Hand-over after the visit. The customer supplies loading equipment to builders of lathes and machining centres, who sell it with their machines. They want a six-axis robot arm on a floor pedestal, with two air-driven grippers, at 2,000 a year.

- It carries 10 kg at the tool face, grippers included, and reaches 1.45 m from its upright axis to the wrist centre. Chucks sit 1.1 m above the floor and up to 1.2 m from that axis.
- In one visit it takes out the finished part and puts in the blank. Parts are about 70 mm across, up to 40 mm thick and 2.5 kg. Chips must be cleared off the clamping faces first.
- Cells are narrow. The arm must turn through 320°, and must also pass over its own shoulder to reach 1 m behind itself.
- The three large joints make at least 150°/s, the three wrist joints 350°/s. A blank returns to its place within 0.1 mm.
- It works two shifts in coolant mist and chips, to IP54. Doors have torn off cables before, so none may hang between shoulder and elbow.
- If the power fails, it holds its load where it is.
- The whole weighs under 450 kg. What stands on the floor, plugs included, fits a 1 m square. Floors are out of level by up to 25 mm across the pedestal.

The tool face is ISO 9409-1-40-4-M6, since some builders fit their own tools. The control cabinet exists: six servo outputs at 3 x 230 V, 24 V for brakes and signals, and 0.6 kW on average. Its main leads end in two rectangular connectors of size 16B. Air comes at 6 bar.

We are a gear and machine works. At this volume there is no money for metal casting dies, and fitters assemble by hand at benches.

## Design

**What the shoulder has to hold**

The arm stretched level is the worst case. The load alone takes 10 kg x 9.81 x 1.365 m = 134 N m about the shoulder. With the arm's own weight I estimate about 500 N m, so every kilogram beyond the shoulder matters. The real swap load is lighter: about 2 kg of grippers and two parts of 2.5 kg.

**Passing over its own shoulder**

A parallel bar could drive the forearm from a motor low on the frame and spare the shoulder that weight. The bar would also limit how far the arm folds, and this arm must go over backward. So the joints follow one another directly, with links of 150, 700 and 600 mm: 1,450 mm in front and 700 + 600 - 150 = 1,150 mm behind.

A forked lower arm would be stiffer, but the forearm could not pass through it. I put the lower arm on one side only. The forearm then swings beside it, close to the plane of the inner shoulder bearing. The price is twist: some 42 kg beyond the elbow, 0.18 m off the lower arm's middle, gives about 74 N m. A closed box section takes that well.

**Gears round a hollow axle**

Bought compact reducers would be shorter. Worm gears would waste power, and the average is limited to 0.6 kW. Two-stage spur trains suit a gear works, and they leave the middle of each large joint open for cables.

Axes 1 and 2 share their gears: 12 to 124 teeth, then 13 to 132, or 105 to 1. A 5.1 N m motor gives 535 N m before losses; I rate the axis at 500, with a 1,400 N m peak. Axis 3 has 78.6 to 1 and is rated at 180 N m, against about 100 from load and forearm. Axis 4 has 46.7 to 1 and 38 N m.

At the brief's speeds, one joint at a time, the fastest motor turns at about 2,770 rpm, below the rated 3,000 or so.

**Taking the play out**

Play of 0.05 mm in the last pair of axis 1 would be 0.05 x 1,450 / 132 = 0.55 mm at the wrist. Split gears would remove it, but half the face width would then carry the load in each direction. Instead the last pairs of axes 1 to 4 have teeth that thicken by 0.05 mm per millimetre of width. A spring slides the pinion shaft along until both flanks bear. On the main axes 93 N / 0.05 gives 1,860 N of wedging, half the rated tooth load of 500 / 0.132 = 3,790 N. The shafts run in needle bearings, which let them slide.

**A light wrist**

Motors 5 and 6 could sit beside the wrist. At 1.3 kg each and 0.6 m further out, they would add 15 N m to a shoulder that has none to spare. They stay in the elbow. Toothed belts turn a tube, and a rod inside it, through the forearm. Spur and bevel gears finish the job at 31.7 and 47.5 to 1.

Axis 5 is rated at 20 N m. The two grippers with both parts need about 13; this joint alone would hold a full 10 kg about 130 mm ahead of the tool face. The drives of axes 5 and 6 are limited in current to spare the bevel teeth.

**Iron below, aluminium above**

Base and frame are cast iron, since their weight loads no joint against gravity. Lower arm, elbow, forearm and wrist fork are aluminium A356. The small tilt housing is ductile iron, because it holds press fits in thin walls.

Weldments would need many seams round the oil chambers, and dies are ruled out, so the housings are sand castings, all but the small tilt housing with cores. That asks for draft, about 3 mm of stock on machined faces, and openings through which the cores are carried and cleaned out.

The lower arm has 9 mm walls. Even the full 1,400 N m on a section modulus of roughly 90 cm³, at the core hole, gives only about 16 MPa, against a fatigue strength of roughly 50 for sand-cast A356.

Axles are tempered forgings in 42CrMo4, with bearing seats and seal tracks ground in one holding. Gears are hobbed from 16MnCr5 and case-hardened; large wheels start as forgings, pinions as bar. Pedestal plates and brackets are laser-cut.

**Cables that turn with the joints**

An outside hose pack is easy to replace, but doors would catch it. The harness rises through axle 1, crosses behind the frame's cover, enters the hollow lower arm through axle 2 and leaves through axle 3 into the elbow.

Twist decides the free length. The leads are rated for ±360° a metre. The tightest, those of motors 1 and 2, have 600 mm for ±180°, or ±300° a metre. They lie loose and greased between clamps, with slack in bows and loops. Smooth nylon grommets guard the edges without gripping. Air and valve signals come out only at the elbow, where the valves sit.

**Grippers side by side**

Two parallel grippers have their centres 48 mm apart, so a 40 mm part leaves 8 mm to its neighbour. The fingertips close from 78 to 58 mm. Each jaw presses with 330 N; at a friction of 0.15 the pair holds 99 N against 25 N of weight. That leaves about 30 m/s² for braking a part; whether hard stops exceed it is still to be calculated. A blow nozzle beside them clears the chips.

**Standing on a poor floor**

The pedestal is welded from plate and lifts the shoulder to 667 mm. At chuck height the wrist then reaches 1,375 mm, against 1,296 without it. The floor plate is 790 mm square. Four hollow levelling screws give 30 mm of lift, and the anchors pass through them. The shoulder's 1,400 N m pulls two anchors, 0.70 m from the other pair, with about 1 kN each before the weight helps.

**Bought parts, sealing and stops**

Motors with resolvers and brakes, taper roller bearings, belts, bevel sets, seals, connectors, valves and grippers are bought. Axes 1 to 4 run in oil, and the wrist in grease. Shaft seals, gaskets and O-rings keep coolant out. A pin and a swinging pawl end axis 1 at ±182°, so it can use a full turn. Polyurethane buffers end axes 2, 3 and 5.

**Assembly and service**

The gear trains of axes 1, 3 and 4 are built up in the open on their lids, with the cones already on the axle; no press fit has to close as they enter the housing. They can therefore be opened again for a shim or a seal. Base and frame are joined and set on the pedestal, then come motor 2, the lower arm and the finished upper arm. Motor 1 and the harness follow. Without motor 2 no brake holds the shoulder and the arm could drop on a fitter, so this motor goes on before the lower arm, and the arm must be propped whenever it, or motor 3 with the elbow's only brake, comes off again. The harness is clamped with axes 1 to 3 in mid-range. Valves and grippers go on last.

**Check against the brief**

- Load of 10 kg: to be tested. With its centre at the tool face, the shoulder holds an estimated 500 N m against 500 rated, and every 100 mm further ahead adds 10 N m. This is the first thing to measure; without a margin, the arm must get lighter or motor 2 stronger.
- Reach: met, 1,450 mm; at chuck height 1,375 mm.
- Part swap: missed. The grippers hold both parts, but a part gripped at its middle ends 1 mm short of the gripper's side, so the room round each chuck must be tried. So must chip clearing. A thinner part ends shorter still, and the gripper meets a wide chuck first. The fingertips must move outward; how far, for the thinnest part and the widest chuck, and what the jaws then bear, has to be worked out.
- Turning: met, 360°. Reach behind: met, 1,150 mm. How far axis 3 may fold depends on axis 2, so the controller must limit it; fixed stops cannot.
- Speeds: met for each joint moving alone, with 180°/s or more on the large joints and 385°/s or more at the wrist. With all three wrist joints at 350°/s, motor 6 may need 58.3 x (47.5 + 31.7 + 3.2) = 4,800 rpm, far above its rated speed: the maker must confirm it, or the motor or ratio must change. The tube loop to the grippers narrows the wrist's ranges, which are full only for a bare flange.
- 0.1 mm: to be tested. The first gear pair of axis 1 keeps 0.08 mm of play, up to 0.15 mm at the wrist, and the gears of axis 5 up to 0.2 mm at a part 213 mm from it, so precise positions should be approached from one side. If that isn't enough, these pairs need less play.
- Two shifts: to be tested. Harness life is unproven. At peak torque the main gear flanks see an estimated 1,580 MPa, above a lasting limit near 1,500, so peaks must stay brief. The gear life that a work cycle's peaks leave has to be worked out before release.
- IP54: to be tested.
- No hanging cable between shoulder and elbow: met. Short leads to motors 1 and 2 stay outside on the frame.
- Holding without power: met for the joints. The brakes give 9 x 105 = 945 N m at the shoulder against about 500, 3.2 x 78.6 = 251 N m at the elbow against 100, and 1.3 x 31.7 = 41 N m at axis 5 against 13. The grip on the parts is to be tested with current and air cut off. Valves that spring back could let a part fall, so each gripper has a valve with two coils, which keeps its last position without current, and a piloted check valve on its ports, which holds its air if the supply fails too. A closed gripper therefore still presses with the air off, and must be opened before a fitter works on it.
- Mass: met, 385 kg by estimate.
- Floor space: met, about 855 x 790 mm with plugs. Levelling: met, 30 mm.
- Tool face: screw circle, pin and recess met. The 25 mm recess has the standard's 6 mm of depth; at 4 mm, a builder's tool with a longer spigot would stand off the face. This leaves 3.9 mm of steel between the recess's corner and the step behind the flange. With axis 5 bent to 90°, axis 4's peak of 100 N m, taken at the screw circle, bends that ring with about 723 N mm on each millimetre: 723 x 6 / 3.9² = 285 MPa, against some 650 at which tempered 42CrMo4 yields. That leaves out the recess's sharp corner and fatigue, which need their own sum; the flange may have to be thicker. Connectors: met in size; the buyer must still confirm the pin order and 15 A peaks for motors 1 and 2.
- 0.6 kW average: to be tested. The estimate is already the full 0.6 kW, so the mean over a swap must be computed first.
- 2,000 a year: not shown. No casting dies are needed, but bench hours and cost remain to be reckoned.

**Fingertips that stand too far in**

The model that follows still lacks one change, the fingertips' move outward. It holds up the release.

design.py (build123d, millimetres) builds the pieces and their assembly, and ends with product, the parts list, where each made piece names the folder of its shop programs. Its other words: bodies: what moves as one, the first standing still; joins: how the copies of a body hold; joints: a tree, each at 0 in the pose drawn; after: joints that move first; stops: copies that meet at the end of a range; couples: gears, screws, belts and cables; followers: pushed along until they touch; springs: their two ends; cables: drawn only; order: each copy with the way it comes from, and how far; show: about six seconds of the product at work; stands: false if it is held, hung or bolted down; mounted: what a wall, door or bench holds; pushed: stays until it is moved on; in_place: wound, tied or threaded where it sits; yearly: how many are made in a year; spec: the ratings, loads, sizes and flows of such a product; drives: what moves each axis; tools: tool points with their payload. Part 1 of 6:

FILE: design.py
"""Six-axis industrial robot, 1.45 m reach, 10 kg payload, on a welded pedestal with two pneumatic grippers."""

import math
from collections import namedtuple
from functools import cache

from build123d import *
from build123d.topology import SkipClean


def polar(radius, angle, centre=(0, 0)):
    return centre[0] + radius * math.cos(math.radians(angle)), centre[1] + radius * math.sin(math.radians(angle))


def ring(diameter, count, start=0, centre=(0, 0)):
    return [polar(diameter / 2, start + 360 * k / count, centre) for k in range(count)]


def oblong(u0, u1, v0, v1, radius=0):
    """An outline is a list of corners (u, v, radius), anticlockwise."""
    return [(u0, v0, radius), (u1, v0, radius), (u1, v1, radius), (u0, v1, radius)]


def both(*points):
    return [(u, side * v) for u, v in points for side in (-1, 1)]


def swung(corners, angle, centre=(0, 0)):
    """An outline turned about its origin and set on a centre."""
    return [(*polar(math.hypot(u, v), angle + math.degrees(math.atan2(v, u)), centre), radius) for u, v, radius in corners]


def mirrored(corners):
    return [(u, -v, radius) for u, v, radius in corners[::-1]]


# A machined feature, cut from the side "face" between two levels of that axis. Points are (y, z) on X, (x, z) on Y, (x, y) on Z.
# A pocket's outline is grown by "d"; a counterbore may leave an island standing; a back cone widens the far mouth of a bore.
Cut = namedtuple("Cut", "kind face top floor where d pitch island", defaults=(0, 0, 0))
# Involute teeth of 20 degrees from "start" over "width", "thinner" than their gaps in the middle, and by "taper" more with each millimetre along.
# The tips of a tapered pinion are "topped" toward its start, where they would run to a point.
Gear = namedtuple("Gear", "module teeth shift start width thinner taper topped", defaults=(0, 0))
Bevel = namedtuple("Bevel", "module teeth mate shift width")
Motor = namedtuple("Motor", "flange plate body length cap cap_length spigot circle hole shaft stub socket depth rotor")
Bearing = namedtuple("Bearing", "bore outside width fit", defaults=(0,))
# The end stops of a joint: the directions of the arm's lug at both ends of the range, its distance from the axis and its half width
Stop = namedtuple("Stop", "centre angles radius lug")
# A pulley's clamp hub, which looks toward "face": half of it is cut free as a jaw, between the levels "end" and "root"; the screw's distance from the axis
Clamp = namedtuple("Clamp", "face hub end root screw")


def journal(size):
    """The shaft under a bearing: m6 for rollers, k5 for balls."""
    return round(size.bore + size.fit, 2)


def seat(size):
    """The bore that grips a bearing: N7 for cups, R6 for needle bearings, M6 for balls."""
    return round(size.outside - size.fit, 2)


def notch(face, level, start, end, angle, centre=(0, 0), depth=2):
    """A synchronising mark along a ray. The two marks of a joint line up where its axis is at 0, and its turn counter is set there"""
    return Cut("pocket", face, level, level + (depth if face[0] == "-" else -depth), swung(oblong(start, end, -2, 2, 2), angle, centre))


def two_flats(face, top, floor, across):
    return [Cut("pocket", face, top, floor, swung(oblong(across / 2, across / 2 + 12, -14, 14, 5.5), angle)) for angle in (0, 180)]


def beside_lug(stop, inner, outer, near, far, corner):
    """An outline at each end of the range, measured from the middle of the buffer's foot."""
    foot = stop.lug + BUFFER_GAP + BUFFER_HEIGHT
    return [swung(oblong(stop.radius + inner, stop.radius + outer, *sorted((side * (foot + near), side * (foot + far))), corner), angle, stop.centre)
            for angle, side in zip(stop.angles, (-1, 1))]


def buffer_seats(stop):
    return [Cut("pocket", "+Y", LID_HUB, BUFFER_LEVEL - 14, corners) for corners in beside_lug(stop, -19, 19, -12, 0, 5.5)]


def centres(a, b):
    return a.module * (a.teeth + b.teeth) / 2


def tip(gear):
    return gear.module * (gear.teeth + 2 + 2 * gear.shift)


def pulley_rim(teeth):
    return round(teeth * BELT_PITCH / math.pi - 2 * BELT_CORD, 2)


O = (0, 0)
COARSE = {3: 0.5, 4: 0.7, 5: 0.8, 6: 1, 8: 1.25, 10: 1.5, 12: 1.75, 16: 2}
CLEARANCE = {4: 4.5, 6: 6.6, 8: 9, 10: 11}
STOCK, LEAD_IN, DRILL_POINT = 3, 0.5, 118
PLATE_CHAMFER, EDGE_BREAK = 0.5, 0.35
# Interference, rising with the seat's size. Cones go on at 100 C and wheels at 150 C, below their tempering heat; a bare shaft is chilled where that is too little.
SNUG, TIGHT, FIRM, WARMED, SHRUNK = 0.02, 0.03, 0.04, 0.05, 0.09
PIN_FIT, BALL_FIT, ROLLER_FIT, RUBBER_FIT = 0.015, 0.01, 0.03, 0.3
SLIDE, SLIP = 0.01, 0.02  # play of the bearing rings that slide, and of spigots and pulleys
SHIM = 0.5  # chosen at assembly: behind the sliding cup of each pair of tapered bearings for the preload, and behind each bevel gear for the mesh
GASKET, SQUEEZED, O_RING_CORD, O_RING_GROOVE = 1, 0.85, 1.5, (-3.2, -1.2, 1.25)  # the groove's ends and depth
O_RING_LEAD, O_RING_LEAD_ANGLE = 1.5, 15  # the cone that eases a ring into its bore, ISO 3601-2
BACKLASH, WRIST_PLAY = 0.04, 0.02
# A spring slides each last pinion along until both flanks of its tapered teeth bear, with half the rated tooth load. The wheel's run-out moves it 0.6 either way;
# it has 1 of travel back, and 3 (axes 1, 2) or 2 (axes 3, 4) forward
TAPER = 0.05
LID_HUB, BUFFER_LEVEL, BUFFER_DIAMETER, BUFFER_HEIGHT, BUFFER_GAP = 128, 115, 25, 10, 1.5
BUFFER_CUTS = [Cut("tap", "+Z", 0, -9.5, [O], 6)]

PEDESTAL_HEIGHT, SHOULDER_HEIGHT, SHOULDER_OFFSET, LOWER_ARM, FOREARM, FLANGE_DISTANCE = 180, 486.5, 150, 700, 600, 65
POSE = {1: 11, 2: -44.5, 3: 48.5, 4: 20, 5: 18, 6: -10}
RANGES = {1: (-180, 180), 2: (-90, 150), 3: (-245, 65), 4: (-200, 200), 5: (-115, 115), 6: (-400, 400)}
# The upper arm swings beside the lower arm, so how far it may fold before the wrist meets the frame or its motors depends on axis 2. The buffers end the whole range.
# The controller's working area narrows it, along straight lines between these points, and further for the tool that is fitted
#   axis 2          -90   -70   -40   -20     0    20    60    90   150
#   axis 3, from   -216  -216  -229  -233  -243  -245  -245  -245  -245
#   axis 3, to       65    65    65    65    65    65    65    57    45
FULL_SWING = 15
SHOULDER, ELBOW = (-SHOULDER_OFFSET, SHOULDER_HEIGHT), (0, LOWER_ARM)

# ---- Gears
MAIN_WHEEL, MAIN_SHAFT_PINION = Gear(2, 132, -0.4, -8, 36, -0.2, TAPER), Gear(2, 13, 0.4, 23, 41, 0.2 - 1.5 * TAPER, -TAPER, 0.7)  # the pinion's middle lies 1.5 behind the wheel's
MAIN_MID_WHEEL, MAIN_PINION = Gear(1.25, 124, -0.4, 0, 15, BACKLASH), Gear(1.25, 12, 0.4, 68, 20, BACKLASH)
ELBOW_WHEEL, ELBOW_SHAFT_PINION = Gear(2, 78, -0.4, 0, 30, 0, TAPER), Gear(2, 11, 0.4, 13, 34, -TAPER, -TAPER, 0.6)  # and here 1 behind
ROLL_WHEEL, ARM_SHAFT_PINION = Gear(1.5, 70, -0.4, 4, 20, 0, TAPER), Gear(1.5, 11, 0.4, 13, 26, 0, -TAPER, 0.45)
ELBOW_MID_WHEEL, ROLL_MID_WHEEL, ARM_PINION = Gear(0.8, 133, -0.4, 0, 13, BACKLASH), Gear(0.8, 88, -0.4, 0, 10, BACKLASH), Gear(0.8, 12, 0.4, 20, 17, BACKLASH)
TUBE_GEAR, ROD_GEAR, SIDE_GEAR = Gear(1, 20, 0, 0, 8, WRIST_PLAY), Gear(1, 20, 0, 0, 8, WRIST_PLAY), Gear(1, 33, 0, 2, 8, WRIST_PLAY)
WRIST_PINION, WRIST_WHEEL = Bevel(1, 12, 72, 0.35, 9), Bevel(1, 72, 12, -0.35, 9)
FLANGE_PINION, FLANGE_WHEEL = Bevel(2, 12, 18, 0.15, 7.5), Bevel(2, 18, 12, -0.15, 7.5)
BEVEL_SHANK, BEVEL_SPIGOT, FLANGE_PINION_SEAT, FLANGE_WHEEL_SEAT = 12 + BALL_FIT, 14, 11, 16
BEVEL_PIN, *BEVEL_SCREWS = ring(22, 6)
BEVEL_BACKS = {WRIST_PINION: [(7.5, 38), (7.5, 41.5), (BEVEL_SHANK / 2, 41.5), (BEVEL_SHANK / 2, 140), (0, 140)],
               WRIST_WHEEL: [(33, 13), (24, 17.5), (BEVEL_SPIGOT / 2, 17.5), (BEVEL_SPIGOT / 2, 14), (18, 14), (26, 9)],
               FLANGE_PINION: [(8, 20), (8, 22.5), (FLANGE_PINION_SEAT / 2, 22.5)], FLANGE_WHEEL: [(14.5, 16), (14.5, 20.5), (FLANGE_WHEEL_SEAT / 2, 20.5)]}
BEVEL_FLATS = {FLANGE_PINION: 9, FLANGE_WHEEL: 13}  # across the two flats that drive them
BELT_PITCH, BELT_WIDTH, BELT_BACK, BELT_CORD = 5, 9, 1.7, 0.57  # HTD 5M
SMALL_PULLEY, LARGE_PULLEY, PULLEY_FACE = 15, 48, 11
GROOVE_DEPTH, GROOVE_RADIUS, GROOVE_FLARE, GROOVE_TIP = 2.2, 1.6, 7, 0.5  # the pulley's groove for HTD 5M

# Directions from each axis to its intermediate shaft, and from there to its motor
TRAIN_ANGLES = {1: (-22.5, 70), 2: (-106, -118), 3: (-15, -84), 4: (-78, -78)}
TRAINS = {1: (MAIN_WHEEL, MAIN_SHAFT_PINION, MAIN_MID_WHEEL, MAIN_PINION), 2: (MAIN_WHEEL, MAIN_SHAFT_PINION, MAIN_MID_WHEEL, MAIN_PINION),
          3: (ELBOW_WHEEL, ELBOW_SHAFT_PINION, ELBOW_MID_WHEEL, ARM_PINION), 4: (ROLL_WHEEL, ARM_SHAFT_PINION, ROLL_MID_WHEEL, ARM_PINION)}
MID = {k: polar(centres(*t[:2]), TRAIN_ANGLES[k][0], SHOULDER if k == 2 else O) for k, t in TRAINS.items()}
BELTS = {5: (110.6, -112), 6: (63.2, -136)}  # centre distance and direction, for belts of 385 and 295
MOTOR_AT = {k: polar(centres(*t[2:]), TRAIN_ANGLES[k][1], MID[k]) for k, t in TRAINS.items()} | {k: polar(*b) for k, b in BELTS.items()}
SIDE_SHAFT = centres(TUBE_GEAR, SIDE_GEAR)
SIDE_SHAFTS = [(-SIDE_SHAFT, 0), (SIDE_SHAFT, 0)]

# ---- Bought motors, bearings and seals; catalogue sizes
MAIN_MOTOR = Motor(100, 11, 92, 142, 80, 45, 80, 115, 9, 30, MAIN_PINION.start, 12.5, 27, 58)
MOTOR_NOSE = (68, 58)  # diameter and length; it holds the main motor's front bearing and shaft seal close behind the pinion
MOTOR_PLUGS, MOTOR_SEAMS = [(98, 42), (168, 18)], (22, 128)  # level and rear end of the power plug and of the resolver plug; where the end shields meet the stator
ELBOW_MOTOR = Motor(80, 8, 78, 104, 66, 30, 70, 90, 6.6, 19, ARM_PINION.start, 8, 17, 46)
WRIST_MOTOR = Motor(55, 6, 54, 86, 48, 24, 40, 63, 4.5, 15, 14, 11, 18, 32)
ROLL_MOTOR = WRIST_MOTOR._replace(stub=ELBOW_MOTOR.stub, socket=ELBOW_MOTOR.socket, depth=ELBOW_MOTOR.depth)
# Each shaft runs on through brake and resolver. With the lid off, its tail stands on the anvil while the pinion or pulley is pressed in, which spares the bearings.
MOTOR_LID, MOTOR_LID_SPIGOT, MOTOR_CAP_WALL, MOTOR_TAIL = 3, 5, 4, (10, 14)  # the tail ends, and leaves the resolver, so far under the lid's top
BASE_BEARING, MAIN_BEARING = Bearing(140, 190, 32, ROLLER_FIT), Bearing(110, 150, 25, ROLLER_FIT)  # 32928, 32922
ELBOW_BEARING, ARM_BEARING, ROLL_BEARING = Bearing(70, 100, 20, ROLLER_FIT), Bearing(60, 85, 17, ROLLER_FIT), Bearing(45, 68, 15, ROLLER_FIT)  # 32914, 32912, 32909
MAIN_NEEDLE, ELBOW_NEEDLE, ARM_NEEDLE = Bearing(20, 28, 16, SNUG), Bearing(16, 22, 12, TIGHT), Bearing(12, 18, 12, TIGHT)  # NK 20/16, HK 1612, HK 1212
ROD_NEEDLE, GEAR_BEARING, PULLEY_BEARING = Bearing(8, 12, 10, SNUG), Bearing(20, 32, 7, BALL_FIT), Bearing(12, 21, 5, BALL_FIT)  # HK 0810, 6804, 6801
TUBE_BEARING, SIDE_BEARING, PINION_BEARING = Bearing(15, 32, 9, BALL_FIT), Bearing(12, 24, 6, BALL_FIT), Bearing(12, 24, 16, BALL_FIT)  # 6002, 6901, NKIA 5901
TILT_BEARING, IDLER_BEARING, FLANGE_BEARING = Bearing(30, 42, 7, BALL_FIT), Bearing(10, 22, 6, BALL_FIT), Bearing(25, 42, 9, BALL_FIT)  # 61806, 6900, 61905
# Each inner seal runs on a step below the bearing's seat, so that the cone passes over its track without touching it.
BASE_SEAL, MAIN_SEAL, SHOULDER_SEAL, ELBOW_SEAL = Bearing(140, 170, 12), Bearing(105, 130, 12), Bearing(110, 130, 12), Bearing(70, 90, 10)
ELBOW_INNER_SEAL, ROLL_SEAL, ROLL_INNER_SEAL, FLANGE_SEAL = Bearing(55, 75, 8), Bearing(65, 80, 8), Bearing(42, 58, 7), Bearing(30, 42, 7)
BASE_CAP, SHOULDER_CAP, ELBOW_CAP, CORE_PLUG = (170, 15), (130, 12), (90, 10), (80, 6)

# ---- Pedestal
FLOOR_SIZE, FLOOR_THICK, FLOOR_TURN, FLOOR_SHIFT = 790, 15, 19, (-9, -14)
FLOOR_PLATE = oblong(-FLOOR_SIZE / 2, FLOOR_SIZE / 2, -FLOOR_SIZE / 2, FLOOR_SIZE / 2, 35)
LEVELLERS, FLOOR_SCREWS = both((-352, 350), (352, 350)), both((-120, 345), (120, 345), (-352, 220), (352, 220))  # the screws only close jacking holes
LEVELLER_THREAD, LEVELLER_THREADED, LEVELLER_HEIGHT, LEVELLER_NUT, ANCHOR_WASHER = (33, 2), 66, 78, (50, 21), 3  # 30 of lift
FLOOR_CUTS = [Cut("tap through", "+Z", FLOOR_THICK, 0, LEVELLERS, *LEVELLER_THREAD), Cut("tap through", "+Z", FLOOR_THICK, 0, FLOOR_SCREWS, 16)]
WALL_RADIUS, WALL_THICK, WALL_BACK, WALL_CORNER, BACK_WIDTH, TOP_THICK = 280, 8, 166, 16, 360, 20
WALL_HALF = [(WALL_BACK + WALL_THICK / 2, BACK_WIDTH / 2), (WALL_BACK + WALL_THICK / 2, WALL_RADIUS - WALL_THICK / 2), (WALL_THICK / 2 - WALL_RADIUS, WALL_RADIUS - WALL_THICK / 2)]
WALL_FOLD = WALL_HALF + [(u, -v) for u, v in WALL_HALF[::-1]]  # middle of the plate
WALL_BENDS = [WALL_CORNER, WALL_RADIUS - WALL_THICK, WALL_RADIUS - WALL_THICK, WALL_CORNER]
WALL_HEIGHT = PEDESTAL_HEIGHT - TOP_THICK - FLOOR_THICK
HAND_HOLE = oblong(-132, 132, 12, 132, 60)
PEDESTAL_TOP = [(-290, -290, 290), (180, -290, 30), (180, 290, 30), (-290, 290, 290)]
PEDESTAL_OPENING = 300
FOOT_BOLTS, FOOT_PINS, FOOT_HEIGHT = [(-242, 0), *both((97, 200))], both((-8, 212)), 35
TOP_CUTS = [Cut("tap through", "+Z", TOP_THICK, 0, FOOT_BOLTS, 16), Cut("ream", "+Z", TOP_THICK, -1, FOOT_PINS, 20)]

# ---- Base
BASE_CENTRE, BASE_RADIUS, BASE_TOP, BASE_WEB = (-24, 0), 242, 125, 90
BASE_DOME = [(0, -STOCK, 0), (BASE_RADIUS, -STOCK, 0), (238, 86, 20), (196, 90, 0), (190, 95, 4), (100, 104, 0), (0, 104, 0)]
BASE_NECK = [(0, 90, 0), (112, 90, 0), (112, 100, 0), (94, 106, 8), (92, 130 + STOCK, 0), (0, 130 + STOCK, 0)]
BAY, BAY_ROOM, WING_WIDTH = oblong(112, 340, -172, 172, 10), oblong(138, 322, -150, 150, 14), 228
WING_ROWS = [(10, 135, 323, 0.5), (40, 137, 322, 1.5), (BASE_TOP + 2, 143, 245, 4)]  # height, front, back, draw-in of the sides
SLOPE_MIDDLE, SLOPE_ANGLE, HOODS = (283, 0, 82), 48.5, both((0, 199))
SLOPE = Pos(SLOPE_MIDDLE) * Rot(0, SLOPE_ANGLE, 0)
INLET_HOLES, INLET_WINDOW, HOOD_OUTLET = both((-51.5, 16), (51.5, 16)), oblong(-42.5, 42.5, -18, 18, 5), 72  # holes at 103 x 32 and room for the 82 x 35 cut-out of size 16B, EN 175301-801
INLET_SCREWS = [(u, y + v) for _, y in HOODS for u, v in INLET_HOLES]
SLOPE_CUTS = [Cut("pocket", "+Z", 2, 0, oblong(-72, 72, -242, -177, 11)), Cut("pocket", "+Z", 2, 0, oblong(-72, 72, 177, 242, 11)), Cut("tap", "+Z", 0, -8, INLET_SCREWS, 4)]
BASE_POCKETS = [[(-224, 22, 12), (-98, 22, 12), (-78, 66, 12), (-158, 150, 12), (-205, 95, 80)], [(-140, 164, 12), (-79, 100, 12), (40, 100, 12), (40, 182, 12), (-70, 188, 80)],
                oblong(54, 124, 84, 162, 12)]
BASE_POCKETS += [mirrored(pocket) for pocket in BASE_POCKETS]
FOOT_RELIEF, PIN_RECESS = [(-280, 44, 11), (-190, 44, 11), (-100, 130, 0), (62, 130, 11), (62, 260, 11), (-280, 260, 11)], 78
BASE_LID, LID_THICK = oblong(114, 366, -170, 170, 8), 3
BASE_LID_SCREWS = both((230, 161), (126, 150), (331, 150), (331, 50))
BASE_AXLE_SCREWS, BASE_AXLE_PIN, BASE_SPIGOT = ring(112, 12, 15), (56, 0), 132
STOP_PIN, STOP_PIN_FOOT = (-202, 0), 93
STOP_PIN_SHANK, STOP_PIN_DEPTH = 24, 35
SYNC_POST, SYNC_TOP, SYNC_ANGLE = oblong(95, 110, -107, -89, 3), 138, -43
BOARD_AT, BOARD_SIZE, BOARD_LEVEL, BOARD_THICK = (215, 0), (100, 160), 22, 1.6
BOARD_HOLES = both((-44, 74), (44, 74), (-44, 25), (44, 25))
BOARD_PLUGS = {k: (-30, v) for k, v in enumerate(range(-60, 61, 24), 1)} | {"link": (39, -50), "battery": (39, 50)}
BOARD_SCREWS = [(BOARD_AT[0] + u, BOARD_AT[1] + v) for u, v in BOARD_HOLES]
BATTERY_AT, BATTERY_HOLES, RELEASE_AT, RELEASE_HOLES = (292, 60), both((0, 40)), (184, -199), [(-30, 0), (30, 0)]
BATTERY_SCREWS = [(BATTERY_AT[0] + u, BATTERY_AT[1] + v) for u, v in BATTERY_HOLES]
RELEASE_SCREWS = [(RELEASE_AT[0] + u, RELEASE_AT[1] + v) for u, v in RELEASE_HOLES]
BASE_BACK, SIGNAL_INLET, AIR_INLET, EARTH_STUD = 337, (-70, 94), (-22, 102), (160, 78)
OPTION_PLATE, OPTION_SCREWS, OPTION_PORTS = oblong(10, 146, 72, 118, 12), [(20, 82), (20, 108), (136, 82), (136, 108)], [(48, 95), (78, 95), (108, 95)]
BUNDLE, BRANCH, BRANCH_ASIDE = 30, 18, 29  # the arm's harness, and beside it the leads of motors 1 and 2
CLIP_REACH, CLIP_HEIGHT = ({size: size / 2 + more for size in (BUNDLE, BRANCH)} for more in (11, 2.5))  # of a clamp, from its screw to its eye
BASE_CLIP, BASE_BOND, BASE_CLIP_LEVEL = (149, CLIP_REACH[BUNDLE]), (296, -70), 32.5
BRANCH_CLIP, BRANCH_CLIP_LEVEL = (BASE_CLIP[0], -BRANCH_ASIDE - CLIP_REACH[BRANCH]), BASE_CLIP_LEVEL + (BUNDLE - BRANCH) / 2
BASE_CUTS = [
    Cut("counterbore", "+Z", BASE_CLIP_LEVEL + 2, BASE_CLIP_LEVEL, [BASE_CLIP, BASE_BOND], 18), Cut("counterbore", "+Z", BRANCH_CLIP_LEVEL + 2, BRANCH_CLIP_LEVEL, [BRANCH_CLIP], 18),
    Cut("face", "-Z", -STOCK, 0, oblong(-272, 346, -246, 246)), *(Cut("pocket", "-Z", 0, 3, corners) for corners in (FOOT_RELIEF, mirrored(FOOT_RELIEF))),
    Cut("seat", "-Z", 0, BASE_CAP[1] + 1, [O], BASE_CAP[0]),
    Cut("counterbore", "-Z", BASE_WEB - STOCK, BASE_WEB, [O], 140),
    Cut("pocket", "+Z", 130 + STOCK, 130, oblong(-100, 100, -100, 100, 100)),
    Cut("pocket", "+Z", BASE_TOP + STOCK, BASE_TOP, oblong(111, 352, -236, 236, 11)), notch("+Z", SYNC_TOP, 126, 156, SYNC_ANGLE),
    Cut("pocket", "+Z", BASE_TOP, 64, oblong(BASE_BACK, 362, -186, 186, 11)),
    Cut("seat", "+Z", 130, BASE_TOP, [O], BASE_SPIGOT), Cut("ream", "+Z", BASE_TOP, BASE_TOP - 11, [BASE_AXLE_PIN], 8),
    Cut("drill", "+Z", BASE_TOP, BASE_WEB - 1, BASE_AXLE_SCREWS, 13.5),
    Cut("counterbore", "+Z", FOOT_HEIGHT + 2, FOOT_HEIGHT, FOOT_BOLTS, 34),
    Cut("drill", "-Z", 0, FOOT_HEIGHT + 2, FOOT_BOLTS, 18),
    Cut("counterbore", "+Z", 96, PIN_RECESS, FOOT_PINS, 44),
    Cut("ream", "-Z", 0, PIN_RECESS + 1, FOOT_PINS, 20),
    Cut("counterbore", "+Z", 100, STOP_PIN_FOOT, [STOP_PIN], 36),
    Cut("ream", "+Z", STOP_PIN_FOOT, STOP_PIN_FOOT - STOP_PIN_DEPTH - 2, [STOP_PIN], STOP_PIN_SHANK),
    Cut("tap through", "+Z", BASE_TOP, BASE_TOP - 12, BASE_LID_SCREWS[:2], 6), Cut("tap", "+Z", BASE_TOP, BASE_TOP - 12, BASE_LID_SCREWS[2:], 6),
    Cut("drill", "+Z", BASE_TOP, 104, [RELEASE_AT], 20),
    Cut("tap", "+Z", BASE_TOP, BASE_TOP - 8, RELEASE_SCREWS, 4),
    Cut("counterbore", "+Z", BOARD_LEVEL + 2, BOARD_LEVEL, BOARD_SCREWS + BATTERY_SCREWS, 18),
    Cut("tap", "+Z", BOARD_LEVEL, BOARD_LEVEL - 8, BOARD_SCREWS + BATTERY_SCREWS, 4)]
BASE_JIG_CUTS = [
    Cut("tap", "+Z", BASE_CLIP_LEVEL, BASE_CLIP_LEVEL - 12, [BASE_CLIP, BASE_BOND], 6), Cut("tap", "+Z", BRANCH_CLIP_LEVEL, BRANCH_CLIP_LEVEL - 12, [BRANCH_CLIP], 6),
    Cut("tap through", "+X", BASE_BACK, 321, [SIGNAL_INLET], 20, 1.5), Cut("tap through", "+X", BASE_BACK, 321, [AIR_INLET], 14, 1),
    Cut("drill", "+X", BASE_BACK, 320, OPTION_PORTS, 22), Cut("tap", "+X", BASE_BACK, BASE_BACK - 8, OPTION_SCREWS, 4),
    Cut("tap", "+X", BASE_BACK, BASE_BACK - 13, [EARTH_STUD], 6)]

# ---- Frame: gear drum of axis 1, motor deck, gear housing of axis 2 and the cable box between them
DRUM = [(-176, -176, 176), (120, -176, 260), (235, -122, 14), (239, 0, 200), (235, 98, 20), (100, 176, 170), (-176, 176, 176)]
DRUM_FOOT, DRUM_RIM, DRUM_CEILING, DRUM_CROWN, DECK, MOTOR_PAD = 190, 250, 254, 298, 308, 320
DECK_BLOCK = oblong(-128, 235, 215, MOTOR_PAD + STOCK + 1, 8)
HOUSING_RADIUS, HOUSING_FRONT, HOUSING_BACK, BOX_FRONT, MOTOR_2_FACE = 165, -14, 88, -120, -6
HOUSING_TOP = [(-SHOULDER_OFFSET + side * HOUSING_RADIUS, SHOULDER_HEIGHT + HOUSING_RADIUS, HOUSING_RADIUS) for side in (1, -1)]
HOUSING = [*HOUSING_TOP, (-315, 335, 40), (-286, 300, 40), (-286, 216, 22), (-150, 216, 22), (15, 290, 22)]
SHOULDER_LID = [*HOUSING_TOP, (-315, 335, 40), (-286, 300, 40), (-262, 228, 26), (-200, 228, 30), (-112, 280, 60), (-78, 338, 30), (15, 392, 140)]
TEARDROP = [(-141, 304, 8), (92, 304, 8), (92, 399, 30), (*polar(116, 94.5, SHOULDER), 84), (*polar(116, 181.5, SHOULDER), 84), (-141, 358, 20)]
BOX_BLEND = [(-1, 16), (2.5, 8.5), (8, 3.7), (17, 1.2)]  # rise over the housing, and spread beyond the cable box
EYE, EYE_AT = [(-125, 635, 0), (-60, 540, 0), (8, 505, 0), (14, 540, 30), (46, 585, 40), (30, 638, 34), (-52, 640, 12), (-64, 666, 14)], (0, 600)
WHEEL_1, WHEEL_2 = 203, 34  # where the final wheels begin, along z and along y
DRUM_SCREWS = [*(polar(163, a) for a in range(75, 286, 30)), (140, -151), (221, -112), (225, 20), (218, 92), (130, 141)]
DRUM_PINS = [polar(163, 180), (178, 114)]
SHOULDER_LID_SCREWS = [*(polar(154, a, SHOULDER) for a in range(-30, 211, 30)), (-288, 335), (-252, 244), (-196, 246), (-92, 338)]
SHOULDER_PINS = [polar(154, 45, SHOULDER), (-298, 372)]
TEARDROP_SCREWS = [(-203, 540), (-97, 540), (-22, 479), (54, 418), (82, 314), (-53, 314), (-131, 314), (-134, 366), (-203, 433)]
MOTOR_SCREWS = {k: ring(size.circle, 4, 45, MOTOR_AT[k]) for k, size in enumerate((MAIN_MOTOR, MAIN_MOTOR, ELBOW_MOTOR, ROLL_MOTOR, WRIST_MOTOR, WRIST_MOTOR), 1)}
MID_2_FLOOR, SCREW_PAD, SCREW_PAD_TOP = 14, 26, 20  # on the floor of the gear case of axis 2, two pads shut the upper screws of its motor off from the oil
SIDE_PLUG, FILLER_PLUG, SHOULDER_PLUGS = (0, 214), (196, -80), [polar(122, 100, SHOULDER), (-232, 306)]
DRAIN_PLUG, OIL_LEVEL, OIL_WAY = (100, 100), 275, oblong(60, 100, -7, 7, 3)  # the oil covers both stages and reaches the upper bearings; the way vents them
# The plugged leads of motors 1 and 2 are laid into slots that are open toward the teardrop cover, in split grommets
LEAD_WALLS, LEAD_LEVEL, LEAD_SLOT, LEAD_HOLES = {1: 88, 2: -137}, 336, (20, 24), [(-103, 8), (-114, 5)]  # the slot's width and depth; y and size of the power and the resolver lead
FRAME_CLIP, FRAME_BOND, FRAME_CLIP_LEVEL = (-67, 450), (-24, 424), -66.5
FRAME_CUTS = [
    Cut("counterbore", "-Y", FRAME_CLIP_LEVEL - 2, FRAME_CLIP_LEVEL, [FRAME_CLIP, FRAME_BOND], 18), Cut("tap", "-Y", FRAME_CLIP_LEVEL, FRAME_CLIP_LEVEL + 12, [FRAME_CLIP, FRAME_BOND], 6),
    Cut("face", "-Z", DRUM_FOOT - STOCK, DRUM_FOOT, oblong(-182, 246, -182, 182)),
    Cut("counterbore", "-Z", 252, 256, [O], 166), Cut("counterbore", "-Z", 252, 257, [MID[1]], 50),
    Cut("seat", "-Z", 256, 281, [O], seat(MAIN_BEARING)), Cut("seat", "-Z", 281, 295, [O], MAIN_SEAL.outside),
    Cut("seat", "-Z", 257, 273, [MID[1]], seat(MAIN_NEEDLE)), Cut("counterbore", "-Z", 273, 276, [MID[1]], 23),
    Cut("tap", "-Z", DRUM_FOOT, DRUM_FOOT + 16, DRUM_SCREWS, 8), Cut("ream", "-Z", DRUM_FOOT, DRUM_FOOT + 12, DRUM_PINS, 8),
    Cut("pocket", "+Z", MOTOR_PAD + 5, MOTOR_PAD, oblong(97, 250, -42, 98, 11)), Cut("pocket", "+Z", MOTOR_PAD + 5, DECK, oblong(97, 250, -122, -30, 11)),
    Cut("seat", "+Z", MOTOR_PAD, MOTOR_PAD - 6, [MOTOR_AT[1]], MAIN_MOTOR.spigot), Cut("tap", "+Z", MOTOR_PAD, MOTOR_PAD - 16, MOTOR_SCREWS[1], 8),
    Cut("tap through", "+Z", DECK, 276, [MID[1]], 12), Cut("tap through", "+Z", DECK, 291, [FILLER_PLUG], 20, 1.5),
    Cut("pocket", "+Y", HOUSING_BACK + STOCK, HOUSING_BACK, [(32, 670, 11), (-332, 670, 11), (-332, 204, 11), (-158, 204, 11), (-158, 251, 0), (-66, 296, 11), (32, 296, 11)]),
    Cut("counterbore", "+Y", 24, 21, [MID[2]], 56), Cut("counterbore", "+Y", 24, 20, [SHOULDER], 182),
    Cut("seat", "+Y", 20, -5, [SHOULDER], seat(MAIN_BEARING)), Cut("seat", "+Y", -5, -19, [SHOULDER], MAIN_SEAL.outside),
    Cut("seat", "+Y", 21, 5, [MID[2]], seat(MAIN_NEEDLE)), Cut("counterbore", "+Y", 5, 2, [MID[2]], 23),
    Cut("tap", "+Y", HOUSING_BACK, HOUSING_BACK - 16, SHOULDER_LID_SCREWS, 8), Cut("ream", "+Y", HOUSING_BACK, HOUSING_BACK - 12, SHOULDER_PINS, 8),
    Cut("pocket", "-Y", BOX_FRONT - STOCK, BOX_FRONT, oblong(-246, 104, 294, 584, 11)),
    *(Cut("pocket", "-Y", BOX_FRONT, BOX_FRONT + LEAD_SLOT[1], swung(oblong(-15, 15, -LEAD_SLOT[0] / 2, LEAD_SLOT[0] / 2, 8.5), 0, (x, LEAD_LEVEL))) for x in LEAD_WALLS.values()),
    Cut("pocket", "-Y", HOUSING_FRONT, MOTOR_2_FACE, oblong(-330, -177.5, 200, 326, 11)),
    Cut("seat", "-Y", MOTOR_2_FACE, 10, [MOTOR_AT[2]], MAIN_MOTOR.spigot), Cut("tap", "-Y", MOTOR_2_FACE, MOTOR_2_FACE + 16, MOTOR_SCREWS[2], 8),
    Cut("tap", "-Y", BOX_FRONT, BOX_FRONT + 12, TEARDROP_SCREWS, 6), Cut("counterbore", "-Y", -12, 15, [EYE_AT], 40),
    Cut("counterbore", "-Y", -177, -173, [SIDE_PLUG], 34), Cut("tap through", "-Y", -173, -149, [SIDE_PLUG], 20, 1.5)]
FRAME_JIG_CUTS = [Cut("tap", "+Z", 639, 631, [(EYE_AT[0], 0)], 8)]

PLATE_FOOT, NECK_FOOT, NECK_RADIUS = 179, 136, 116
SYNC_PIN, SYNC_BOSS = polar(173, SYNC_ANGLE), 163  # the pin stands in line with the base's notch where axis 1 is at 0
# The stop pin swings the pawl aside until it lies against a wall of its pocket: axis 1 passes 180 degrees either way, and stops at 182
PAWL_PIVOT, PAWL_LEVEL, PAWL_THICK, PAWL_SWING, PAWL_HALF, PAWL_SLOPE = (140, 0), 162, 12, 25, 18, 1 / 8
PAWL_SIDE = [*((u, PAWL_HALF - u * PAWL_SLOPE, radius) for u, radius in ((78, 7), (14, 20))), (-14, 12, 10)]
PAWL_WALL = swung([(u, PAWL_HALF - u * PAWL_SLOPE, 5.5) for u in (64, -10)], PAWL_SWING, PAWL_PIVOT)
PAWL, PAWL_BLOCK, PAWL_HEAD = mirrored(PAWL_SIDE) + PAWL_SIDE, oblong(100, 182, -48, 48, 8), PAWL_LEVEL - PAWL_THICK - 0.5
PAWL_PIN, PAWL_PIN_LENGTH = 10, 16  # shoulder screw ISO 7379
PAWL_CUTS = [Cut("ream", "+Z", PAWL_THICK, -1, [O], PAWL_PIN)]
BOTTOM_PLATE_CUTS = [
    Cut("face", "+Z", DRUM_FOOT + STOCK, DRUM_FOOT, oblong(-182, 246, -182, 182)),
    Cut("seat", "+Z", DRUM_FOOT, 157 - SHIM, [O], BASE_BEARING.outside + SLIDE), Cut("seat", "+Z", 157 - SHIM, 142, [O], BASE_SEAL.outside),
    Cut("seat", "+Z", DRUM_FOOT, 174, [MID[1]], seat(MAIN_NEEDLE)), Cut("counterbore", "+Z", 174, 171, [MID[1]], 23),
    Cut("ream", "+Z", DRUM_FOOT, 165, DRUM_PINS, 8), Cut("drill", "+Z", DRUM_FOOT, 176, DRUM_SCREWS, 9),
    Cut("counterbore", "-Z", 165, PLATE_FOOT, DRUM_SCREWS, 30), Cut("counterbore", "-Z", 162, 165, [DRAIN_PLUG], 36),
    Cut("tap through", "+Z", DRUM_FOOT, 163, [DRAIN_PLUG], 20, 1.5), Cut("ream", "-Z", SYNC_BOSS, SYNC_BOSS + 9, [SYNC_PIN], 5),
    Cut("pocket", "-Z", PAWL_LEVEL - 14, PAWL_LEVEL, mirrored(PAWL_WALL) + PAWL_WALL), Cut("counterbore", "-Z", PAWL_LEVEL, PAWL_HEAD + PAWL_PIN_LENGTH, [PAWL_PIVOT], PAWL_PIN),
    Cut("tap", "-Z", PAWL_HEAD + PAWL_PIN_LENGTH, PAWL_HEAD + PAWL_PIN_LENGTH + 15, [PAWL_PIVOT], 8)]
LID_BACK = 99
SHOULDER_STOP = Stop(SHOULDER, [90 + end for end in RANGES[2]], 106, 18)  # the lug squeezes a buffer against a cast abutment
SHOULDER_LID_CUTS = [
    Cut("face", "-Y", HOUSING_BACK - STOCK, HOUSING_BACK, oblong(-322, 22, 222, 658)),
    Cut("seat", "-Y", HOUSING_BACK, 113 + SHIM, [SHOULDER], MAIN_BEARING.outside + SLIDE), Cut("seat", "-Y", 113 + SHIM, 126, [SHOULDER], SHOULDER_SEAL.outside),
    Cut("seat", "-Y", HOUSING_BACK, 104, [MID[2]], seat(MAIN_NEEDLE)), Cut("counterbore", "-Y", 104, 107, [MID[2]], 23),
    Cut("ream", "-Y", HOUSING_BACK, 102, SHOULDER_PINS, 8), Cut("drill", "-Y", HOUSING_BACK, 102, SHOULDER_LID_SCREWS, 9),
    Cut("counterbore", "+Y", 102, LID_BACK, SHOULDER_LID_SCREWS, 18), Cut("counterbore", "+Y", 104, LID_BACK, SHOULDER_PLUGS, 32),
    Cut("tap through", "-Y", HOUSING_BACK, LID_BACK + 1, SHOULDER_PLUGS, 20, 1.5),
    Cut("face", "+Y", LID_HUB + STOCK, LID_HUB, oblong(-290, -10, 350, 620)), *buffer_seats(SHOULDER_STOP), notch("+Y", LID_HUB, 70, 90, 180, SHOULDER, 3),
    Cut("counterbore", "+Y", 120, 117, [MID[2]], 30), Cut("tap through", "-Y", 107, 119, [MID[2]], 12)]
COVER_FRONT, COVER_BOSSES, COVER_DISC = -132, ring(110, 3, 30, SHOULDER), (-3, 341)
TEARDROP_CUTS = [
    Cut("face", "+Y", BOX_FRONT + STOCK, BOX_FRONT - SQUEEZED, oblong(-240, 98, 298, 578)), Cut("drill", "+Y", BOX_FRONT, -128, TEARDROP_SCREWS, 6.6),
    Cut("counterbore", "-Y", COVER_FRONT - 1, -126, TEARDROP_SCREWS, 12), Cut("tap", "-Y", -142, -132, [*COVER_BOSSES, COVER_DISC], 8)]

# ---- Lower arm: z runs from axis 2 to axis 3
ARM_FACE, ARM_PARTING, ARM_BACK, ARM_WALL = 131, 168, 228, 9
ARM_ROWS = [(20, 84, 134, 218), (150, 77, 133, 221), (300, 69, 132, 222), (450, 61, 132, 219), (570, 57, 133, 215), (690, 56, 134, 212)]  # z, half width, y0, y1
HUB_RADII, PLUG_AT = (96, 70), (0, 338)
GATE_PAD = oblong(-15, 15, -97.5, -88, 2)
GAUGE_PAD = (-45, 185)
SHOULDER_AXLE_END, ELBOW_AXLE_END, HUB_FACES = 140, 140, (178, 122)
ELBOW_STOP, LUG_HALF, SHOULDER_LUG_END, ELBOW_LUG_END = Stop(O, [270 - end for end in RANGES[3][::-1]], 78, 10), 14, 108, 112
SHOULDER_LUG, ELBOW_LUG = (0, SHOULDER_STOP.radius), (0, LOWER_ARM - ELBOW_STOP.radius)
SHOULDER_AXLE_PIN, SHOULDER_AXLE_SCREWS = (45, 0), ring(90, 12, 15)
ELBOW_AXLE_PIN, *ELBOW_AXLE_SCREWS = ring(55, 10)
ARM_ELBOW_PIN, *ARM_ELBOW_SCREWS = [(u, LOWER_ARM + v) for u, v in (ELBOW_AXLE_PIN, *ELBOW_AXLE_SCREWS)]
# Steel rings spread the screws' load on the aluminium, and hold the harness's grommets: outside, bore and level
SHOULDER_RING, ELBOW_RING, RING_THICK = (110, 62, 160), (72, 38, 152), 4
GROMMET_WALL, GROMMET_RIM, GROMMET_BARB, GROMMET_SLIT = 1.5, 3, (0.3, 0.5), 2  # smooth and wider than the harness, which turns and slides in them
ARM_CLIP, ARM_BOND, ARM_CLIP_LEVEL = (CLIP_REACH[BUNDLE], PLUG_AT[1]), (-25, PLUG_AT[1]), 194.5  # reached through the core plug's hole
LOWER_ARM_JIG_CUTS = [Cut("tap", "-Y", ARM_CLIP_LEVEL, ARM_CLIP_LEVEL + 12, [ARM_CLIP, ARM_BOND], 6)]
LOWER_ARM_CUTS = [
    Cut("counterbore", "-Y", ELBOW_LUG_END - STOCK, ELBOW_LUG_END, [ELBOW_LUG], 44), Cut("counterbore", "-Y", ARM_CLIP_LEVEL - 2, ARM_CLIP_LEVEL, [ARM_CLIP, ARM_BOND], 16),
    *(Cut("counterbore", "-Y", ARM_FACE - STOCK, ARM_FACE, [point], face) for point, face in zip((O, ELBOW), HUB_FACES)),
    notch("-Y", ARM_FACE, 78, 98, 180, O, 3), notch("-Y", ARM_FACE, 52, 72, 90, ELBOW, 3),
    Cut("seat", "-Y", ARM_FACE, SHOULDER_AXLE_END, [O], journal(MAIN_BEARING) + SLIP), Cut("seat", "-Y", ARM_FACE, ELBOW_AXLE_END, [ELBOW], journal(ELBOW_BEARING) + SLIP),
    Cut("ream", "-Y", SHOULDER_AXLE_END, SHOULDER_AXLE_END + 11, [SHOULDER_AXLE_PIN], 8), Cut("ream", "-Y", ELBOW_AXLE_END, 156, [ARM_ELBOW_PIN], 8),
    Cut("seat", "-Y", ARM_FACE, 133 + CORE_PLUG[1], [PLUG_AT], CORE_PLUG[0]),
    Cut("drill", "-Y", SHOULDER_AXLE_END, 164, SHOULDER_AXLE_SCREWS, CLEARANCE[10]), Cut("drill", "-Y", ELBOW_AXLE_END, 156, ARM_ELBOW_SCREWS, CLEARANCE[8]),
    Cut("seat", "+Y", ARM_BACK, ARM_BACK - SHOULDER_CAP[1], [O], SHOULDER_CAP[0]), Cut("seat", "+Y", ARM_BACK, ARM_BACK - ELBOW_CAP[1], [ELBOW], ELBOW_CAP[0]),
    Cut("counterbore", "+Y", 163, SHOULDER_RING[2], [O], SHOULDER_RING[0] + 2), Cut("counterbore", "+Y", 155, ELBOW_RING[2], [ELBOW], ELBOW_RING[0] + 2)]

# ---- Upper arm: the origin is where axes 3 and 4 cross, x runs backward
ELBOW_FRONT, SEAM, ELBOW_SIDE, ELBOW_WALL, COVER_WALL = -178, -25, 92, 6, 4.5
ELBOW_SHAPE = [(-182, -138, 3), (-60, -157, 500), (118, -157, 40), (160, -103, 150), (186, -22, 150), (166, 82, 30), (60, 96, 700), (-70, 85, 700), (-182, 63, 3)]
ELBOW_CROWN = [(SEAM - STOCK, 0), (10, 1), (42, 3), (64, 8), (79, 17), (86, 28)]  # y, and how far the outline has drawn in there
COVER_SIDE, BULGE_SIDE, RECESS_FLOOR, VALVE_PAD = -85, -120, -76, -86
COVER_CROWN = [(SEAM + STOCK, 0), (-50, 2), (-68, 9), (COVER_SIDE, 25)]
BULGE = [(46, -138, 16), (128, -138, 16), (172, -28, 12), (32, -24, 12)]
RECESS = [(42, -2, 24), (160, -6, 23), (160, 42, 23), (42, 50, 24)]
USER_SOCKET, USER_AIR, BLANK_PLUG, SPARE_PORTS = (69, 25), (100, 28), (140, 19), [(118, 31), (118, 15)]
COVER_SCREWS = [(-98, 68), (28, 82), (157, 67), (163, -62), (20, -148), (-96, -142)]
BOX_SCREWS, BRACKET_SCREWS = [(-79, 19), (-19, 19)], [(-113, 19), (-52, 19), (-125, -112)]
GEAR_LID = [(-100, -52, 60), (-44, -97, 60), (124, -102, 30), (161, -52, 50), (161, 4, 60), (68, 91, 50), (-56, 83, 50), (-100, 44, 50)]
GEAR_LID_SCREWS = [(-83, -35), (-38, -82), (36, -87), (124, -78), (149, -22), (116, 34), (52, 74), (-54, 71), (-83, 35)]
GEAR_LID_PINS, ELBOW_PLUGS = [(-64, -63), (137, 13)], [(66, -68), (0, 72)]  # drain and filler
# Levels of the gear case of axis 3: the floors under the final and the intermediate wheel, and the shoulder of the inner bearing
WHEEL_3_FLOOR, MID_3_FLOOR, BEARING_3, WHEEL_3_ROOM, MID_3_ROOM = 57, 42, 43, 162, 111
HUB_3_FLOOR, HUB_3_ROOM = 37.5, 38  # the recess for the intermediate wheel's hub; a full wall stands behind it
ELBOW_ABUTMENT = [(-92, -21.5, 2), (-54, -4, 1), (-54, 4, 1), (-92, 21.5, 2)]
NOSE_BLOCK = [(-20, -150, 0), (95, -150, 0), (95, 59, 0), (-20, 59, 0), (-60, 46, 14), (-70, 0, 60), (-70, -34, 20), (-42, -76, 20), (-20, -112, 0)]
# The cover's front wall straddles the gear case of axis 4 on a sponge strip, between two milled faces
SADDLE_TOP, SADDLE_FOOT, SADDLE_BACK, STRIP_WIDTH, STRIP_THICK, STRIP_SQUEEZED = 57, -104, -166, 8, 4, 2.8
SADDLE_LINE = [(-36, SADDLE_TOP, 10), *NOSE_BLOCK[4:8], (-36, SADDLE_FOOT, 5.5)]
SADDLE = [(-10, SADDLE_TOP, 5.5), *SADDLE_LINE, (-10, SADDLE_FOOT, 5.5)]

ROUND_SADDLE = SADDLE_LINE[::-1] + [(y, z, 5.5) for y, z in ((SEAM - 0.2, SADDLE_TOP), (SEAM - 0.2, 73), (-88, 73), (-88, -120), (SEAM - 0.2, -120), (SEAM - 0.2, SADDLE_FOOT))]
FRONT_PLATE = [(-75, -130, 36), (76, -130, 36), (76, 61, 48), (-75, 61, 26)]
FRONT_SCREWS, FRONT_PINS = [(-52, 39), (54, 39), (-61, -28), (66, -30), (-34, -72), (-12, -108), (56, -106)], [(-63, 10), (66, -62)]
ROLL_PLUGS = [(-8, -78), (45, -48)]  # drain and filler
THRUST_DISC, MOTOR_4_WALL = (14, 3), -133  # the disc bears the ball of a preload spring; the wall is tapped through for the screws of motor 4
MOTOR_3_FACE, MOTOR_4_FACE, BRACKET_PAD, BRACKET_FACE, BRACKET_THICK = 22, -119, 13, -61, 4
BRACKET_FOOT_SCREWS, HARNESS_SCREWS, ELBOW_BOND = [(-47, -32), (-47, -58), (-29, -58)], [(-40, 44), (40, 44)], (56, 18)
# The harness runs loose through the plate's hole, and the plate's arm carries the clamp at the far end of its loop
HARNESS_PLATE = [(-18, -29, 20), (12, -29, 20), (91, -4, 8), (91, 21, 8), (69, 21, 8), (69, 5, 4), (35, 5, 4), (49, 35, 9), (49, 53, 9), (-49, 53, 9), (-49, 35, 9)]
HARNESS_HOLE, ELBOW_CLIP = 42, (80, 10)
CLINCH_HOLE, CLINCH_SHANK, CLINCH_BODY = 8.7, 0.9, (11, 4)  # self-clinching nut M6
GEAR_LID_FACE, MOTOR_3_PAD = oblong(-106, 168, -110, 98), swung([(-41, -54, 11), (54, -54, 53), (54, 54, 53), (-41, 54, 11)], -90, MOTOR_AT[3])
ELBOW_CUTS = [
    Cut("face", "+Y", ELBOW_SIDE + STOCK, ELBOW_SIDE, GEAR_LID_FACE),
    Cut("counterbore", "+Y", ELBOW_SIDE, WHEEL_3_FLOOR, [O], WHEEL_3_ROOM), Cut("counterbore", "+Y", ELBOW_SIDE, MID_3_FLOOR, [MID[3]], MID_3_ROOM),
    Cut("counterbore", "+Y", WHEEL_3_FLOOR, MID_3_FLOOR, [O], 90), Cut("counterbore", "+Y", MID_3_FLOOR, HUB_3_FLOOR, [MID[3]], HUB_3_ROOM),
    Cut("seat", "+Y", MID_3_FLOOR, BEARING_3 - ARM_BEARING.width, [O], seat(ARM_BEARING)), Cut("seat", "+Y", BEARING_3 - ARM_BEARING.width, 16, [O], ELBOW_INNER_SEAL.outside),
    Cut("seat", "+Y", HUB_3_FLOOR, 25.5, [MID[3]], seat(ELBOW_NEEDLE)), Cut("counterbore", "+Y", 25.5, 23.5, [MID[3]], 18), Cut("counterbore", "+Y", 23.5, 21, [MID[3]], THRUST_DISC[0] + 0.5),
    Cut("tap", "+Y", ELBOW_SIDE, ELBOW_SIDE - 13, GEAR_LID_SCREWS, 6), Cut("ream", "+Y", ELBOW_SIDE, ELBOW_SIDE - 8, GEAR_LID_PINS, 5),
    Cut("face", "-X", -184, ELBOW_FRONT, oblong(-76, 92, -146, 70)),
    Cut("counterbore", "-X", -142, -139, [O], 80), Cut("counterbore", "-X", -142, -139, [MID[4]], 76),
    Cut("seat", "-X", -139, -124 + SHIM, [O], ROLL_BEARING.outside + SLIDE), Cut("seat", "-X", -124 + SHIM, -116, [O], ROLL_INNER_SEAL.outside),
    Cut("seat", "-X", -139, -127, [MID[4]], seat(ARM_NEEDLE)), Cut("counterbore", "-X", -127, -122.5, [MID[4]], THRUST_DISC[0] + 0.5),
    Cut("pocket", "-X", ELBOW_FRONT, SADDLE_BACK, ROUND_SADDLE), Cut("seat", "-X", ELBOW_FRONT, -112, [MOTOR_AT[4]], WRIST_MOTOR.spigot),
    Cut("tap", "-X", ELBOW_FRONT, ELBOW_FRONT + 13, FRONT_SCREWS, 6), Cut("ream", "-X", ELBOW_FRONT, ELBOW_FRONT + 8, FRONT_PINS, 5),
    Cut("counterbore", "-X", ELBOW_FRONT, MOTOR_4_WALL, MOTOR_SCREWS[4], 11), Cut("back cone", "-X", MOTOR_4_FACE - O_RING_LEAD, MOTOR_4_FACE, [MOTOR_AT[4]], WRIST_MOTOR.spigot),
    *(Cut("pocket", "-Y", -43, SEAM - STOCK, oblong(-196, -150, z, z + 24, 11)) for z in (SADDLE_TOP, SADDLE_FOOT - 24)),
    Cut("pocket", "-Y", SEAM - STOCK, SEAM, [(-196, -170, 11), (200, -170, 11), (200, 104, 11), (-196, 104, 11),
                                             (-196, SADDLE_TOP, 11), (-112, SADDLE_TOP, 0), (-112, SADDLE_FOOT, 0), (-196, SADDLE_FOOT, 11)]),
    Cut("pocket", "-Y", -70, 51, oblong(MOTOR_4_FACE, -96, -138, -40, 10.5)),
    Cut("pocket", "-Y", MOTOR_3_FACE - STOCK, MOTOR_3_FACE, MOTOR_3_PAD),
    Cut("seat", "-Y", MOTOR_3_FACE, MOTOR_3_FACE + 5, [MOTOR_AT[3]], ELBOW_MOTOR.spigot), Cut("drill", "-Y", MOTOR_3_FACE + 5, MID_3_FLOOR + 5, [MOTOR_AT[3]], 25),
    Cut("pocket", "-Y", BRACKET_PAD - STOCK, BRACKET_PAD, oblong(-76, 68, -76, 58, 11)),
    Cut("tap", "-Y", BRACKET_PAD, BRACKET_PAD + 14, [*BRACKET_FOOT_SCREWS, *HARNESS_SCREWS, ELBOW_BOND], 6), Cut("tap", "-Y", SEAM, SEAM + 13, COVER_SCREWS, 6)]
ELBOW_JIG_CUTS = [Cut("tap", "-Y", MOTOR_3_FACE, MOTOR_3_FACE + 14, MOTOR_SCREWS[3], 6), Cut("tap through", "-X", MOTOR_4_WALL, MOTOR_4_FACE, MOTOR_SCREWS[4], 4)]
GEAR_LID_BACK, FRONT_PLATE_FACE, COLLAR_FRONT, COLLAR_RADIUS = 101, -187, -206, 53
GEAR_LID_CUTS = [
    Cut("face", "-Y", ELBOW_SIDE - STOCK, ELBOW_SIDE, GEAR_LID_FACE),
    Cut("seat", "-Y", ELBOW_SIDE, 112 + SHIM, [O], ELBOW_BEARING.outside + SLIDE), Cut("seat", "-Y", 112 + SHIM, 124, [O], ELBOW_SEAL.outside),
    Cut("counterbore", "-Y", ELBOW_SIDE, 94, [MID[3]], 30), Cut("seat", "-Y", 94, 106, [MID[3]], seat(ELBOW_NEEDLE)), Cut("counterbore", "-Y", 106, 107, [MID[3]], 18),
    Cut("ream", "-Y", ELBOW_SIDE, 104, GEAR_LID_PINS, 5), Cut("drill", "-Y", ELBOW_SIDE, 104, GEAR_LID_SCREWS, 6.6),
    Cut("counterbore", "+Y", 104, GEAR_LID_BACK, GEAR_LID_SCREWS, 14), Cut("counterbore", "+Y", 113, 110, [MID[3]], 40),
    Cut("face", "+Y", LID_HUB + STOCK, LID_HUB, oblong(-100, 64, -64, 64)), *buffer_seats(ELBOW_STOP), notch("+Y", LID_HUB, 48, 61, 90),
    Cut("tap through", "-Y", ELBOW_SIDE, 103, ELBOW_PLUGS, 8, 1)]
FRONT_PLATE_CUTS = [
    Cut("face", "+X", ELBOW_FRONT + STOCK, ELBOW_FRONT, oblong(-78, 82, -136, 68)),
    Cut("seat", "+X", ELBOW_FRONT, -195, [O], seat(ARM_BEARING)), Cut("seat", "+X", -195, -204, [O], ROLL_SEAL.outside),
    Cut("counterbore", "+X", ELBOW_FRONT, -180, [MID[4]], 23), Cut("seat", "+X", -180, -192, [MID[4]], seat(ARM_NEEDLE)), Cut("counterbore", "+X", -192, -193, [MID[4]], 14),
    Cut("face", "-X", COLLAR_FRONT - STOCK, COLLAR_FRONT, oblong(-58, 58, -58, 58)), notch("-X", COLLAR_FRONT, 43, 55, 90),
    Cut("ream", "+X", ELBOW_FRONT, -194, FRONT_PINS, 5), Cut("drill", "+X", ELBOW_FRONT, -190, FRONT_SCREWS, 6.6),
    Cut("counterbore", "-X", -198, FRONT_PLATE_FACE, FRONT_SCREWS, 14), Cut("tap through", "+X", ELBOW_FRONT, -190, ROLL_PLUGS, 8, 1)]
COVER_SCREW_SEAT, COVER_FRONT_WALL = -54, 14
ELBOW_COVER_CUTS = [
    Cut("face", "+Y", SEAM + STOCK, SEAM - SQUEEZED, oblong(-188, 190, -162, 96)),
    Cut("pocket", "+Y", SEAM, -87, oblong(-202, ELBOW_FRONT + 0.5, -156, 80, 11)), Cut("pocket", "-X", ELBOW_FRONT + 0.5, SADDLE_BACK + 3, SADDLE, STRIP_SQUEEZED),
    Cut("drill", "+Y", SEAM, -56, COVER_SCREWS, 6.6), Cut("counterbore", "-Y", -110, COVER_SCREW_SEAT, COVER_SCREWS, 17),
    Cut("counterbore", "-Y", VALVE_PAD - 2, VALVE_PAD, BOX_SCREWS + BRACKET_SCREWS, 24), Cut("tap", "-Y", VALVE_PAD, VALVE_PAD + 12.5, BOX_SCREWS + BRACKET_SCREWS, 6),
    Cut("tap through", "-Y", RECESS_FLOOR, RECESS_FLOOR + 6, [USER_SOCKET, BLANK_PLUG], 20, 1.5), Cut("tap through", "-Y", RECESS_FLOOR, RECESS_FLOOR + 6, [USER_AIR], 14, 1),
    Cut("tap through", "-Y", RECESS_FLOOR, RECESS_FLOOR + 6, SPARE_PORTS, 6)]

# ---- Forearm and wrist: the origin is the wrist centre, x runs backward
WRIST_BACK, TUBE_BACK = 116, 380
TUBE_GEAR_AT, GEAR_BEARING_AT, TUBE_BEARING_AT = 130, 149, 167
TUBE_SHAPE = [(0, WRIST_BACK - STOCK, 0), (50, WRIST_BACK - STOCK, 0), (50, 146, 30), (43, 166, 30), (47, TUBE_BACK + STOCK, 0), (0, TUBE_BACK + STOCK, 0)]
